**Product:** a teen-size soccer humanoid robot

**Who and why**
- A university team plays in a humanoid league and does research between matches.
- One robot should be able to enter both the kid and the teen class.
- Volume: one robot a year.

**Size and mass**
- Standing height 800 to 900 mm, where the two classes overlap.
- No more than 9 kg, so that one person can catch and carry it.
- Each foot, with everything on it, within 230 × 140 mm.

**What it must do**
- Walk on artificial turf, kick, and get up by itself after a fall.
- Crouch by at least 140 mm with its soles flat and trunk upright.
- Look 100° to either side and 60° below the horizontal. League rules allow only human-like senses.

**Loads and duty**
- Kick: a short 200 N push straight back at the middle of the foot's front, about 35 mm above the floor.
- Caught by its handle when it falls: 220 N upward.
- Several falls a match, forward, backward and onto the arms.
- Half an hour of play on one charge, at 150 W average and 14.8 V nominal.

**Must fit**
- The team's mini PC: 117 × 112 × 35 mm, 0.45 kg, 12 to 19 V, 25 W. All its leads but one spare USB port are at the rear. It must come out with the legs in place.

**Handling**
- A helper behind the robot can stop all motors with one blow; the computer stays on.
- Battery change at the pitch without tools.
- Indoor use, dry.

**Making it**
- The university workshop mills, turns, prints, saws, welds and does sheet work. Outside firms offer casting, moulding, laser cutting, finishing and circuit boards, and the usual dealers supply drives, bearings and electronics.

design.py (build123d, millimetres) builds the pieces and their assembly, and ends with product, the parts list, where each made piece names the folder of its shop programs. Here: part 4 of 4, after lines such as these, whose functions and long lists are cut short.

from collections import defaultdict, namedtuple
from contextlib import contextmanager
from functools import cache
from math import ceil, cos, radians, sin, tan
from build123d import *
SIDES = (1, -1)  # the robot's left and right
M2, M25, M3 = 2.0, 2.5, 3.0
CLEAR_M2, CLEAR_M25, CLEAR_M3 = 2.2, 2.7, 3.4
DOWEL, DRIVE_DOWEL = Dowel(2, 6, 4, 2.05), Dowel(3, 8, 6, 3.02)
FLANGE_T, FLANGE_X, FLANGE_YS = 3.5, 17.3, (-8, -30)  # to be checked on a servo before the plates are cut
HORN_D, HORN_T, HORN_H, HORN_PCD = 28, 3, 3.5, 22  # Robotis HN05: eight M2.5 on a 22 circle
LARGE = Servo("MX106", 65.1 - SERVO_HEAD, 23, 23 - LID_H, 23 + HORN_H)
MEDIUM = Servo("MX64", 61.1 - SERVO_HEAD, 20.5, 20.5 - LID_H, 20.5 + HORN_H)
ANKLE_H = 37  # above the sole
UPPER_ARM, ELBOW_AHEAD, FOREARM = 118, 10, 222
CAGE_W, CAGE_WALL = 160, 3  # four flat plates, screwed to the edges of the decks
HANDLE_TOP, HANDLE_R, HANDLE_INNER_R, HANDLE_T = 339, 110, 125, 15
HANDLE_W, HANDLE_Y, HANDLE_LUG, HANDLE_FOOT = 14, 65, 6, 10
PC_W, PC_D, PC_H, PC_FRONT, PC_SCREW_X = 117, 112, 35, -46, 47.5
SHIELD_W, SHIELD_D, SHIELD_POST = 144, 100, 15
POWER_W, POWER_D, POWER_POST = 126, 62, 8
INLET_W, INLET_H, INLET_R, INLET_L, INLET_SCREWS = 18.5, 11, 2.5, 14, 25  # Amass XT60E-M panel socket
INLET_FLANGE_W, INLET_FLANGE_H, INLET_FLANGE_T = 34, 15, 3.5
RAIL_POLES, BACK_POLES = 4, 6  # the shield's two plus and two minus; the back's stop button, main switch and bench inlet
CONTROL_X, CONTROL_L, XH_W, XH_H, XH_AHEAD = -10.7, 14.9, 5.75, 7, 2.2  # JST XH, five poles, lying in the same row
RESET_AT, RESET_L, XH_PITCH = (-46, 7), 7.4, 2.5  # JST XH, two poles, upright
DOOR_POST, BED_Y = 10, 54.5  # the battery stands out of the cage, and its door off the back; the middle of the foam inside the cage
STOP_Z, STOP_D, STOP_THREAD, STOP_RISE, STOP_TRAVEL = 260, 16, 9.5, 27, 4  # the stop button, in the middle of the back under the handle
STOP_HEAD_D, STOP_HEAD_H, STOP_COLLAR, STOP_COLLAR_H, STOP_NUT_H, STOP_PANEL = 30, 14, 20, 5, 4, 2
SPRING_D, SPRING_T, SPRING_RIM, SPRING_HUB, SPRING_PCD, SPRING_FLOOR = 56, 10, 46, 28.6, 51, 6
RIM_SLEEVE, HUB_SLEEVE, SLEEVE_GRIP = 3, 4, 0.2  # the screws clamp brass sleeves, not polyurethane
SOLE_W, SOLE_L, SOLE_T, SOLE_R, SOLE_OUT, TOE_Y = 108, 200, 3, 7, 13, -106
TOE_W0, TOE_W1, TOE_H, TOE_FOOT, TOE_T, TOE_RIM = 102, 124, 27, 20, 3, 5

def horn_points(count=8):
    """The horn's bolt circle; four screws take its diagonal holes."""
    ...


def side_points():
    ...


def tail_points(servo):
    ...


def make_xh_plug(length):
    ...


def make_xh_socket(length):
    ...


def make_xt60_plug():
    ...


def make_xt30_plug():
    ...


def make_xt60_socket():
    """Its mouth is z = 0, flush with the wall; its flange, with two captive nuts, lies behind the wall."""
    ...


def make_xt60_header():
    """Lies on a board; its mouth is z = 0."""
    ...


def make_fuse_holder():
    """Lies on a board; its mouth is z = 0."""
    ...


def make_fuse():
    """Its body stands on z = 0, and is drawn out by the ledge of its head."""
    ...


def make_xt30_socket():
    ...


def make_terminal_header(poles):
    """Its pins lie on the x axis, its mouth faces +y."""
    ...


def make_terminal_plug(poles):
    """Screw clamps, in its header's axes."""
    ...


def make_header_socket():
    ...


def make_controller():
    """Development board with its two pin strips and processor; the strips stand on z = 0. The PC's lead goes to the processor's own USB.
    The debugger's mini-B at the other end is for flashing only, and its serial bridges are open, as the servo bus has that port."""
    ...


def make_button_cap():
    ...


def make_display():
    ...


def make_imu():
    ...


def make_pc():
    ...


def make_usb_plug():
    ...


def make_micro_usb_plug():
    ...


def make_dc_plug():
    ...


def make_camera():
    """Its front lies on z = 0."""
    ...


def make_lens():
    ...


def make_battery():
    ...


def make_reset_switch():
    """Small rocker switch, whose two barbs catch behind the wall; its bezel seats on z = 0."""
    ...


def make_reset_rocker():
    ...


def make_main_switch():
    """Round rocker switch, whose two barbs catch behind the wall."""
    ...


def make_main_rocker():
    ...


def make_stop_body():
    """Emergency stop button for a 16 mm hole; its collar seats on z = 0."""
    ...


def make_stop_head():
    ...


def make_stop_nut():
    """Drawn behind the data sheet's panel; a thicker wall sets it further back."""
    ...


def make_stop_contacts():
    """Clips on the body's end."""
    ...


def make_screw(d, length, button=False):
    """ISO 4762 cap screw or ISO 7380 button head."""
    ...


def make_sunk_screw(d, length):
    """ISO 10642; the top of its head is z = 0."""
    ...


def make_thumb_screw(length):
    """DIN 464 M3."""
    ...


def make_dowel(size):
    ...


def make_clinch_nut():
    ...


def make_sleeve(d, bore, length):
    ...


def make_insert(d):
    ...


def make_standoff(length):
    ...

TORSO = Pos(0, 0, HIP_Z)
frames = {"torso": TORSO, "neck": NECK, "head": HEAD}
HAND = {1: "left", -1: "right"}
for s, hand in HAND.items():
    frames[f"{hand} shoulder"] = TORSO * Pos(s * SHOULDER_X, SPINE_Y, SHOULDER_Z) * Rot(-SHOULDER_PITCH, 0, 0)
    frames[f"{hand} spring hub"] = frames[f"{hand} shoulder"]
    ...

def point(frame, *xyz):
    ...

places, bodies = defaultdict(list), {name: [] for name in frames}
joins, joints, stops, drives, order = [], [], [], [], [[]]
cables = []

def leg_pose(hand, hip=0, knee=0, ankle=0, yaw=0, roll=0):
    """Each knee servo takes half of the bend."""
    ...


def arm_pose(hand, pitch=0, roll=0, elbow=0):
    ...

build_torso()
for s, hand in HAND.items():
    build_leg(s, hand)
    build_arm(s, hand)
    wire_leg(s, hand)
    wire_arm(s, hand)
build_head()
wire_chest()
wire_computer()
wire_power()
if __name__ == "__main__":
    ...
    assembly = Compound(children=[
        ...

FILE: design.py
        *[place * make_xh_plug(CONTROL_L) for place in places["Control plug"]],  # Control plug
        *[place * make_xh_socket(CONTROL_L) for place in places["Control socket"]],  # Control socket
        *[place * make_xh_plug(RESET_L) for place in places["Reset plug"]],  # Reset plug
        *[place * make_xh_socket(RESET_L) for place in places["Reset socket"]],  # Reset socket
        *[place * make_xt60_plug() for place in places["XT60 plug"]],  # XT60 plug
        *[place * make_xt60_socket() for place in places["XT60 socket"]],  # XT60 socket
        *[place * make_xt60_header() for place in places["XT60 header"]],  # XT60 header
        *[place * make_xt30_plug() for place in places["XT30 plug"]],  # XT30 plug
        *[place * make_xt30_socket() for place in places["XT30 socket"]],  # XT30 socket
        *[place * make_terminal_header(RAIL_POLES) for place in places["Rail header"]],  # Rail header
        *[place * make_terminal_plug(RAIL_POLES) for place in places["Rail plug"]],  # Rail plug
        *[place * make_terminal_header(2) for place in places["Terminal header"]],  # Terminal header
        *[place * make_terminal_plug(2) for place in places["Terminal plug"]],  # Terminal plug
        *[place * make_terminal_header(BACK_POLES) for place in places["Back header"]],  # Back header
        *[place * make_terminal_plug(BACK_POLES) for place in places["Back plug"]],  # Back plug
        *[place * make_fuse_holder() for place in places["Fuse holder"]],  # Fuse holder
        *[place * make_fuse() for place in places["Fuse 5A"]],  # Fuse 5A
        *[place * make_fuse() for place in places["Fuse 15A"]],  # Fuse 15A
        *[place * make_fuse() for place in places["Fuse 20A"]],  # Fuse 20A
        *[place * make_fuse() for place in places["Fuse 30A"]],  # Fuse 30A
        *[place * make_header_socket() for place in places["Header socket"]],  # Header socket
        *[place * make_controller() for place in places["Controller"]],  # Controller
        *[place * make_display() for place in places["Display"]],  # Display
        *[place * make_button_cap() for place in places["User button"]],  # User button
        *[place * make_button_cap() for place in places["Restart button"]],  # Restart button
        *[place * make_imu() for place in places["Inertial unit"]],  # Inertial unit
        *[place * make_pc() for place in places["Mini PC"]],  # Mini PC
        *[place * make_usb_plug() for place in places["USB plug"]],  # USB plug
        *[place * make_micro_usb_plug() for place in places["Micro USB plug"]],  # Micro USB plug
        *[place * make_dc_plug() for place in places["DC plug"]],  # DC plug
        *[place * make_camera() for place in places["Camera"]],  # Camera
        *[place * make_lens() for place in places["Camera lens"]],  # Camera lens
        *[place * make_battery() for place in places["Battery"]],  # Battery
        *[place * make_reset_switch() for place in places["Reset switch"]],  # Reset switch
        *[place * make_reset_rocker() for place in places["Reset rocker"]],  # Reset rocker
        *[place * make_main_switch() for place in places["Main switch"]],  # Main switch
        *[place * make_main_rocker() for place in places["Main rocker"]],  # Main rocker
        *[place * make_stop_body() for place in places["Stop button"]],  # Stop button
        *[place * make_stop_head() for place in places["Stop head"]],  # Stop head
        *[place * make_stop_nut() for place in places["Stop nut"]],  # Stop nut
        *[place * make_stop_contacts() for place in places["Stop contacts"]],  # Stop contacts
        *[place * make_standoff(SHIELD_POST) for place in places["Standoff M3x15"]],  # Standoff M3x15
        *[place * make_standoff(POWER_POST) for place in places["Standoff M3x8"]],  # Standoff M3x8
        *[place * make_sleeve(RIM_SLEEVE, CLEAR_M2, SPRING_T) for place in places["Rim sleeve"]],  # Rim sleeve
        *[place * make_sleeve(HUB_SLEEVE, CLEAR_M25, SPRING_FLOOR) for place in places["Hub sleeve"]],  # Hub sleeve
        *[place * make_sleeve(8, 3.2, DOOR_POST) for place in places["Door spacer"]],  # Door spacer
        *[place * make_insert(M3) for place in places["Insert M3"]],  # Insert M3
        *[place * make_insert(M25) for place in places["Insert M2.5"]],  # Insert M2.5
        *[place * make_clinch_nut() for place in places["Clinch nut"]],  # Clinch nut
        *[place * make_dowel(DOWEL) for place in places["Dowel"]],  # Dowel
        *[place * make_dowel(DRIVE_DOWEL) for place in places["Dowel 3x8"]],  # Dowel 3x8
        *[place * make_screw(M2, 4) for place in places["Screw M2x4"]],  # Screw M2x4
        *[place * make_screw(M2, 8) for place in places["Screw M2x8"]],  # Screw M2x8
        *[place * make_screw(M2, 12) for place in places["Screw M2x12"]],  # Screw M2x12
        *[place * make_screw(M25, 5) for place in places["Screw M2.5x5"]],  # Screw M2.5x5
        *[place * make_screw(M25, 6) for place in places["Screw M2.5x6"]],  # Screw M2.5x6
        *[place * make_screw(M25, 8) for place in places["Screw M2.5x8"]],  # Screw M2.5x8
        *[place * make_screw(M25, 10) for place in places["Screw M2.5x10"]],  # Screw M2.5x10
        *[place * make_screw(M25, 14) for place in places["Screw M2.5x14"]],  # Screw M2.5x14
        *[place * make_screw(M3, 8) for place in places["Screw M3x8"]],  # Screw M3x8
        *[place * make_screw(M3, 10) for place in places["Screw M3x10"]],  # Screw M3x10
        *[place * make_screw(M3, 16) for place in places["Screw M3x16"]],  # Screw M3x16
        *[place * make_screw(M25, 8, button=True) for place in places["Button screw M2.5x8"]],  # Button screw M2.5x8
        *[place * make_screw(M25, 16, button=True) for place in places["Button screw M2.5x16"]],  # Button screw M2.5x16
        *[place * make_screw(M3, 6, button=True) for place in places["Button screw M3x6"]],  # Button screw M3x6
        *[place * make_screw(M3, 8, button=True) for place in places["Button screw M3x8"]],  # Button screw M3x8
        *[place * make_screw(M3, 12, button=True) for place in places["Button screw M3x12"]],  # Button screw M3x12
        *[place * make_sunk_screw(M25, 12) for place in places["Sunk screw M2.5x12"]],  # Sunk screw M2.5x12
        *[place * make_sunk_screw(M3, 10) for place in places["Sunk screw M3x10"]],  # Sunk screw M3x10
        *[place * make_thumb_screw(20) for place in places["Thumb screw"]],  # Thumb screw
    ])

    AL, AL_SHEET = "aluminium 6061-T6", "aluminium 5052-H32"
    PLATE = AL
    BARE, BLACK_AL, DARK_AL, BLACK, BLUE = "aluminium", "#1c1c1f anodised aluminium", "#2c2b2f anodised aluminium", "#1d1d1f plastic", "#3a62c8 plastic"
    MX106 = "Dynamixel MX-106R smart servo, 14.8 V, 225:1 metal gears, 12-bit magnetic encoder, RS-485, 10 N m stall"
    MX64 = "Dynamixel MX-64R smart servo, 14.8 V, 200:1 metal gears, 12-bit magnetic encoder, RS-485, 7.3 N m stall"
    IDLER = "Robotis HN05-I101 idler ball bearing set"
    CONTROLLER = "STM32F429 Discovery controller module with display, 5 V 1 W"
    CAMERA = "USB webcam 1920 x 1080, 30 frames a second, 5 V 1 W"
    ROCKER = "rocker switch 15 x 10.5, snap-in, momentary, SPST, 3 A, red"
    STOP = "emergency stop button 16 mm, 30 mm head, twist release, 1 NC"
    BEARING = "crossed roller bearing 30 x 41 x 5, IKO CRBT305A"
    MAIN = "round rocker switch, hole 20, on-off, 10 A"

    def made(folder, material, finish):
        return {"folder": folder, "material": material, "finish": finish}

    def bought(name, material, finish, grams, threads=()):
        return {"bought": name, "material": material, "finish": finish, "grams": grams, **({"threads": list(threads)} if threads else {})}

    def thread(d, x, y, z0, z1, male=False, pitch=None):
        return {"male": male, "d": d, "pitch": pitch or {M25: 0.45, M3: 0.5}[d], "from": [x, y, z0], "to": [x, y, z1]}

    def case_threads(servo):
        return [*[thread(M25, x, y, t * servo.flange, t * (servo.flange - FLANGE_T)) for x, y in side_points() for t in SIDES],
                *[thread(M25, x, y, t * servo.flange, t * (servo.flange - 6)) for x, y in tail_points(servo) for t in SIDES],
                thread(M3, 0, 0, -servo.face, 6 - servo.face)]

    def standoff(length, grams):
        return bought(f"male-female hexagon standoff M3 x {length} + 6, 5.5 across flats, brass", "brass", "brass", grams,
                      [thread(M3, 0, 0, -0.75, -6, male=True), thread(M3, 0, 0, length, length - 6)])

    horn_threads = [thread(M25, x, y, 0, -HORN_T) for x, y in horn_points()]

    product = {
        "name": "Teen-size soccer humanoid with double knees",
        "yearly": 1,
        "pieces": {
            "Cage left": made("cage_left", AL, BLACK_AL),
            "Cage right": made("cage_right", AL, BLACK_AL),
            "Cage front": made("cage_front", AL, BLACK_AL),
            "Cage back": made("cage_back", AL, BLACK_AL),
            "Pelvis deck": made("pelvis_deck", AL, BLACK_AL),
            "Bridge": made("bridge", AL, BLACK_AL),
            "Board rail": made("board_rail", AL, BLACK_AL),
            "PC bar": made("pc_bar", AL, BLACK_AL),
            "Top deck": made("top_deck", AL, BLACK_AL),
            "Chest guard": made("chest_guard", "PETG", BLACK),
            "Bumper": made("bumper", "PETG", BLACK),
            "Battery door": made("battery_door", AL_SHEET, BLACK_AL),
            "Handle": made("handle", "PETG", BLACK),
            "Shield": made("shield", "FR4", "#c4825a plastic"),
            "Power board": made("power_board", "FR4", "#202022 plastic"),
            "Battery pad": made("battery_pad", "foam", BLACK),
            "Battery buffer": made("battery_buffer", "foam", BLACK),
            "Battery cushion": made("battery_cushion", "foam", BLACK),
            "Neck bracket": made("neck_bracket", AL_SHEET, BLACK_AL),
            "Skull": made("skull", "ABS", BLACK),
            "Face plate": made("face_plate", "ABS", BLACK),
            "Camera clamp": made("camera_clamp", "ABS", BLACK),
            "Camera pad": made("camera_pad", "foam", BLACK),
            "Shoulder bracket": made("shoulder_bracket", AL_SHEET, BARE),
            "Torsion spring": made("torsion_spring", "TPU", "#c8403c plastic"),
            "Spring pin": made("spring_pin", "stainless steel 303", "stainless steel"),
            "Spring cover": made("spring_cover", AL, BARE),
            "Side frame": made("side_frame", AL, BARE),
            "Upper arm plate": made("upper_arm_plate", PLATE, DARK_AL),
            "Forearm plate": made("forearm_plate", AL_SHEET, "#8c898c anodised aluminium"),
            "Arm tip": made("arm_tip", "ABS", "white plastic"),
            "Yaw ring": made("yaw_ring", AL, BLACK_AL),
            "Yaw hub": made("yaw_hub", AL, BARE),
            "Horn shim": made("horn_shim", "stainless steel 304", "stainless steel"),
            "Yaw packer": made("yaw_packer", AL, BLACK_AL),
            "Hip bar": made("hip_bar", AL, BARE),
            "Hip cheek": made("hip_cheek", AL, BARE),
            "Rear cheek": made("rear_cheek", AL, BARE),
            "Block side": made("block_side", AL, BLACK_AL),
            "Block front": made("block_front", AL, BLACK_AL),
            "Saddle": made("saddle", AL, BLACK_AL),
            "Thigh plate": made("thigh_plate", PLATE, DARK_AL),
            "Shank plate": made("shank_plate", PLATE, DARK_AL),
            "Thigh web": made("thigh_web", AL_SHEET, BLACK_AL),
            "Shank web": made("shank_web", AL_SHEET, BLACK_AL),
            "Rear web": made("rear_web", AL_SHEET, BLACK_AL),
            "Knee plate": made("knee_plate", AL, BARE),
            "Knee block": made("knee_block", AL, BARE),
            "Knee cap": made("knee_cap", PLATE, DARK_AL),
            "Ankle bracket": made("ankle_bracket", AL_SHEET, BARE),
            "Sole": made("sole", PLATE, DARK_AL),
            "Toe bar": made("toe_bar", AL, BARE),
            "Stud": made("stud", "ABS", BLACK),
            "MX106 case": bought(MX106, "PA6-GF30", "#232428 plastic", 146, case_threads(LARGE)),
            "MX106 horn": bought(MX106, AL, BARE, 7, horn_threads),
            "MX64 case": bought(MX64, "PA6-GF30", "#232428 plastic", 119, case_threads(MEDIUM)),
            "MX64 horn": bought(MX64, AL, BARE, 7, horn_threads),
            "Idler hub": bought(IDLER, "steel", "steel", 2),
            "Idler disc": bought(IDLER, AL, BARE, 4, horn_threads),
            "Outer ring": bought(BEARING, "bearing steel 100Cr6", "steel", 11.5),
            "Inner ring": bought(BEARING, "bearing steel 100Cr6", "steel", 10),
            "Bush": bought("flanged plain bush 8 x 10 x 7.5, flange 15, plastic", "PA6", "#55575c plastic", 0.45),
            "Servo plug": bought("Molex 5264 four-pole keyed plug, 3 A, on a servo lead", "PA6", "white plastic", 0.5),
            "Lead clip": bought("self-adhesive cable clip for 5 mm, 10 x 8", "PA6", BLACK, 0.2),
            "Splice box": bought("self-adhesive splice box 36 x 14 x 7, four poles, soldered, 20 A", "PA6", BLACK, 3),
            "Branch plug": bought("Molex 5264 four-pole keyed plug, on a branch loom", "PA6", "white plastic", 0.5),
            "Bus socket": bought("Molex 5267 four-pole keyed socket", "PA6", "#f2ecdc plastic", 0.5),
            "Control plug": bought("JST XHP-5 five-pole keyed plug", "PA6", "white plastic", 0.4),
            "Control socket": bought("JST S5B-XH five-pole keyed socket, side entry", "PA6", "#f2ecdc plastic", 0.5),
            "Reset plug": bought("JST XHP-2 two-pole keyed plug", "PA6", "white plastic", 0.2),
            "Reset socket": bought("JST B2B-XH two-pole keyed socket", "PA6", "#f2ecdc plastic", 0.25),
            "XT60 plug": bought("XT60 plug, female, 30 A, 60 A briefly", "PA6", "#e3c428 plastic", 3.5),
            "XT60 socket": bought("XT60E-M panel socket, male, with two captive nuts, 30 A, 60 A briefly", "PA6", "#e3c428 plastic", 6,
                                  [thread(M25, t * INLET_SCREWS / 2, 0, -CAGE_WALL, -CAGE_WALL - INLET_FLANGE_T) for t in SIDES]),
            "XT60 header": bought("XT60PW-M board socket, male, side entry, 30 A, 60 A briefly", "PA6", "#e3c428 plastic", 4),
            "XT30 plug": bought("XT30U plug, male, black, 15 A, 30 A briefly", "PA6", BLACK, 0.9),
            "XT30 socket": bought("XT30UPB board socket, female, black, 15 A, 30 A briefly", "PA6", BLACK, 1),
            "Rail header": bought("MSTBA 2.5 board header, four poles at 5.08, 12 A each", "PA6", BLUE, 1.7),
            "Rail plug": bought("MSTB 2.5 screw terminal plug, four poles at 5.08, 12 A each", "PA6", BLUE, 6.6),
            "Terminal header": bought("MSTBA 2.5 board header, two poles at 5.08, 12 A, coded", "PA6", BLUE, 0.9),
            "Terminal plug": bought("MSTB 2.5 screw terminal plug, two poles at 5.08, 12 A, coded", "PA6", BLUE, 3.3),
            "Back header": bought("MSTBA 2.5 board header, six poles at 5.08, 12 A each", "PA6", BLUE, 2.5),
            "Back plug": bought("MSTB 2.5 screw terminal plug, six poles at 5.08, 12 A each", "PA6", BLUE, 9.9),
            "Fuse holder": bought("board holder for a mini blade fuse, side entry, 30 A", "PA6", BLACK, 1.5),
            **{f"Fuse {amperes}A": bought(f"mini blade fuse {amperes} A 32 V", "PA6", f"{colour} plastic", 0.5)
               for amperes, colour in ((5, "#b08a5a"), (15, "#3a62c8"), (20, "#e3c428"), (30, "#2f7d46"))},
            "Header socket": bought("pin header, female 2x32, 2.54 mm pitch, 8.5 mm high", "PBT-GF30", BLACK, 5),
            "Controller": bought(CONTROLLER, "FR4", "#2c6b4c plastic", 42),
            "Display": bought(CONTROLLER, "glass", "#c4ecf6 plastic", 14),
            "User button": bought(CONTROLLER, "ABS", BLUE, 0.1),
            "Restart button": bought(CONTROLLER, "ABS", BLACK, 0.1),
            "Inertial unit": bought("MPU-9250 nine-axis inertial sensor module, 3.3 V", "FR4", "blue plastic", 2),
            "Mini PC": bought("x86 mini PC 117 x 112 x 35, 4 GB, USB 3.0, wireless LAN, 12 to 19 V 25 W, with its own fan", "ABS", "#121417 plastic", 450,
                              [thread(M3, s * PC_SCREW_X, 0, 0, 6) for s in SIDES]),
            "USB plug": bought("USB-A plug, angled, moulded on its lead", "PVC", BLACK, 4),
            "Micro USB plug": bought("USB micro-B plug, angled, moulded on its lead", "PVC", BLACK, 2),
            "DC plug": bought("DC barrel plug 5.5 x 2.5, angled, 5 A", "PVC", BLACK, 3),
            "Camera": bought(CAMERA, "ABS", BLACK, 60),
            "Camera lens": bought(CAMERA, "glass", "clear", 0.2),
            "Battery": bought("lithium polymer battery 4S 14.8 V 6500 mAh 20C, with 60 A protection board, thermistor and XT60 lead",
                              "lithium polymer", "#30343c plastic", 600),
            "Reset switch": bought(ROCKER, "PA6", BLACK, 1.3),
            "Reset rocker": bought(ROCKER, "PA6", "#d0303c plastic", 0.3),
            "Main switch": bought(MAIN, "PA6", BLACK, 4),
            "Main rocker": bought(MAIN, "PA6", BLACK, 1),
            "Stop button": bought(STOP, "PA6", BLACK, 5, [thread(STOP_D, 0, 0, -STOP_THREAD, -0.5, male=True, pitch=1)]),
            "Stop head": bought(STOP, "PA6", "red plastic", 6),
            "Stop nut": bought(STOP, "PA6", "grey plastic", 1.5, [thread(STOP_D, 0, 0, -STOP_PANEL - STOP_NUT_H, -STOP_PANEL, pitch=1)]),
            "Stop contacts": bought(STOP, "PA6", "grey plastic", 5),
            "Standoff M3x15": standoff(SHIELD_POST, 3.3),
            "Standoff M3x8": standoff(POWER_POST, 1.8),
            "Rim sleeve": bought("round spacer 3 x 2.2 x 10, brass", "brass", "brass", 0.3),
            "Hub sleeve": bought("round spacer 4 x 2.7 x 6, brass", "brass", "brass", 0.35),
            "Door spacer": bought("round spacer 8 x 3.2 x 10, aluminium", AL, BARE, 1.1),
            "Insert M3": {"bought": "INSERT M3x4"},
            "Insert M2.5": {"bought": "INSERT M2.5x4"},
            "Clinch nut": {"bought": "CLINCH M3"},
            "Dowel": {"bought": "ISO2338 2x6"},
            "Dowel 3x8": {"bought": "ISO2338 3x8"},
            "Thumb screw": bought("knurled thumb screw M3 x 20, with collar, head 12 x 7.5", "stainless steel 303", "stainless steel", 4.2, [thread(M3, 0, 0, 0, -20, male=True)]),
            # Screws that go into metal are set with medium threadlocker, which no join names
            **{name: {"bought": f"ISO4762 {name.split()[-1]}", "finish": "stainless steel"} for name in places if name.startswith("Screw")},
            **{name: {"bought": f"ISO7380 {name.split()[-1]}", "finish": "stainless steel"} for name in places if name.startswith("Button screw")},
            **{name: {"bought": f"ISO10642 {name.split()[-1]}", "finish": "stainless steel"} for name in places if name.startswith("Sunk screw")},
        },
        "bodies": bodies,
        "joins": joins,
        "joints": joints,  # the ranges are limits in the controller, which also keeps one limb off another
        "stops": stops,
        "drives": drives,
        "balances": True,
        "tools": [{"on": f"Arm tip-{k}", "at": point(frames[f"{hand} forearm"], 0, 0, -FOREARM), "payload_kg": 0} for k, hand in enumerate(HAND.values(), 1)],
        "order": order[0],
        # Rails
        #   Battery, 14.8 V, 6.5 Ah: its XT60 goes into the inlet on the back, whose 2.5 mm2 wires end in a second XT60 on the power board; 30 A blade fuse.
        #     A bench supply on the second inlet keeps the computer rail up through a 5 A fuse and a diode.
        # Fully charged the pack gives 16.8 V, 2 V over the servos' rating.
        #   Servos, 14.8 V, 8 A walking, 27 A with all 22 at their rated torque, 60 A for a second: 40 A relay, three P-channel switches with a soft start.
        #     The stop button breaks the relay's coil, so its contact parts whatever the transistors do; both need the controller's ENABLE too.
        #     The relay holds itself in: after a stop the servos stay off until the button is released and the red rocker on the flank is pressed.
        #     Each leg below the yaw servo, 7.6 A rated, 30 A for a second: 15 A blade fuse, XT30 under the power board, 1.5 mm2 pair.
        #     Shield, 11 A rated: 20 A blade fuse, two red and two black 1.5 mm2 wires.
        #       Shoulder roll and elbow of each arm, 2.1 A rated, 10 A at peak: 7 A slow fuse, XT30, 1.5 mm2 pair.
        #       Hip yaw, shoulder pitch, and the neck's two servos: a white socket each, behind a 3 A resetting fuse, which passes a peak for some seconds.
        #   Computer, 14.8 V, 2 A: 5 A blade fuse, main switch, barrel lead to the PC. Its USB feeds the camera and links the controller's processor.
        #   Controller, 5 V, 0.5 A: regulator on the power board, five-core lead to the shield.
        #   Bus driver, inertial unit and buzzer, 3.3 V, 0.1 A: regulator on the shield, fed from the computer rail by the same lead.
        # Each servo holds its own motor driver and encoder, and has no brake. One RS-485 driver on the shield, biased, terminated and guarded by a TVS array, feeds five chains:
        #   each leg: hip yaw, hip roll, hip pitch, upper knee, lower knee, ankle pitch, ankle roll
        #   each arm: shoulder pitch, shoulder roll, elbow; neck: pan, tilt
        # Only the bus pair goes on from hip yaw and shoulder pitch, into the roll servo's outer plug. A limb's supply pair enters no servo plug: it runs
        #   through splice boxes at hip, knee and ankle, or under the shoulder. Each box feeds two servos by a pigtail each, so that a plug has one lead and bears one motor.
        # The inertial unit is on the controller's I2C. A divider on the battery's side of the diodes gives it the pack's voltage, and it sounds the shield's buzzer when that is low.
        "cables": cables,
        "show": [
            {"move": {"neck pan": 65, "head tilt": 15}, "seconds": 0.6},
            {"move": {"neck pan": -60, "head tilt": 30, **leg_pose("left", 32, 64, 32, 18, 8), **arm_pose("right", 40, 0, -20)}, "seconds": 0.8},
            {"move": {"neck pan": -15, **leg_pose("left"), **arm_pose("right")}, "seconds": 0.6},
            {"move": {**leg_pose("right", 30, 72, 40, 12, 6), **arm_pose("left", 10, 20), **arm_pose("right", 20, 15)}, "seconds": 0.6},
            {"move": {**leg_pose("right", -8, 84, 30, 0, 6), **arm_pose("left", -10, 25), **arm_pose("right", 55, 15, -25)}, "seconds": 0.5},
            {"move": {"head tilt": 20, **leg_pose("right", 35, 66, 22, 0, 4)}, "seconds": 0.25},
            {"move": {"head tilt": 0, **leg_pose("right", 58, -10, -20, 0, 3), **arm_pose("left", 75, 15, -35), **arm_pose("right", -15, 20, -15)}, "seconds": 0.35},
            {"move": {"neck pan": 0, "head tilt": -20, **leg_pose("right", 28, 50, 22), **arm_pose("left", 95, 15, -20), **arm_pose("right", 65, 10, -20)}, "seconds": 0.7},
            {"move": {**leg_pose("right"), **arm_pose("left", 125, 15, 10), **arm_pose("right", 125, 10, 10)}, "seconds": 0.7},
            {"move": {"head tilt": 0, **arm_pose("left"), **arm_pose("right")}, "seconds": 1}],
        "spec": {"grams": 8600,
                 "volts": 14.8, "watts": 150, "run_hours": 0.5,
                 "loads": [{"on": "Toe bar-2", "newtons": 200, "way": [0, 1, 0], "at": point(frames["right foot"], -SOLE_OUT, TOE_Y, TOE_H - 3 - ANKLE_H)},  # a kick
                           {"on": "Handle-1", "newtons": 220, "way": [0, 0, 1], "at": point(TORSO, 0, HANDLE_Y, HANDLE_TOP - HANDLE_T)}]},  # caught by the handle, at 2.6 times its weight
    }
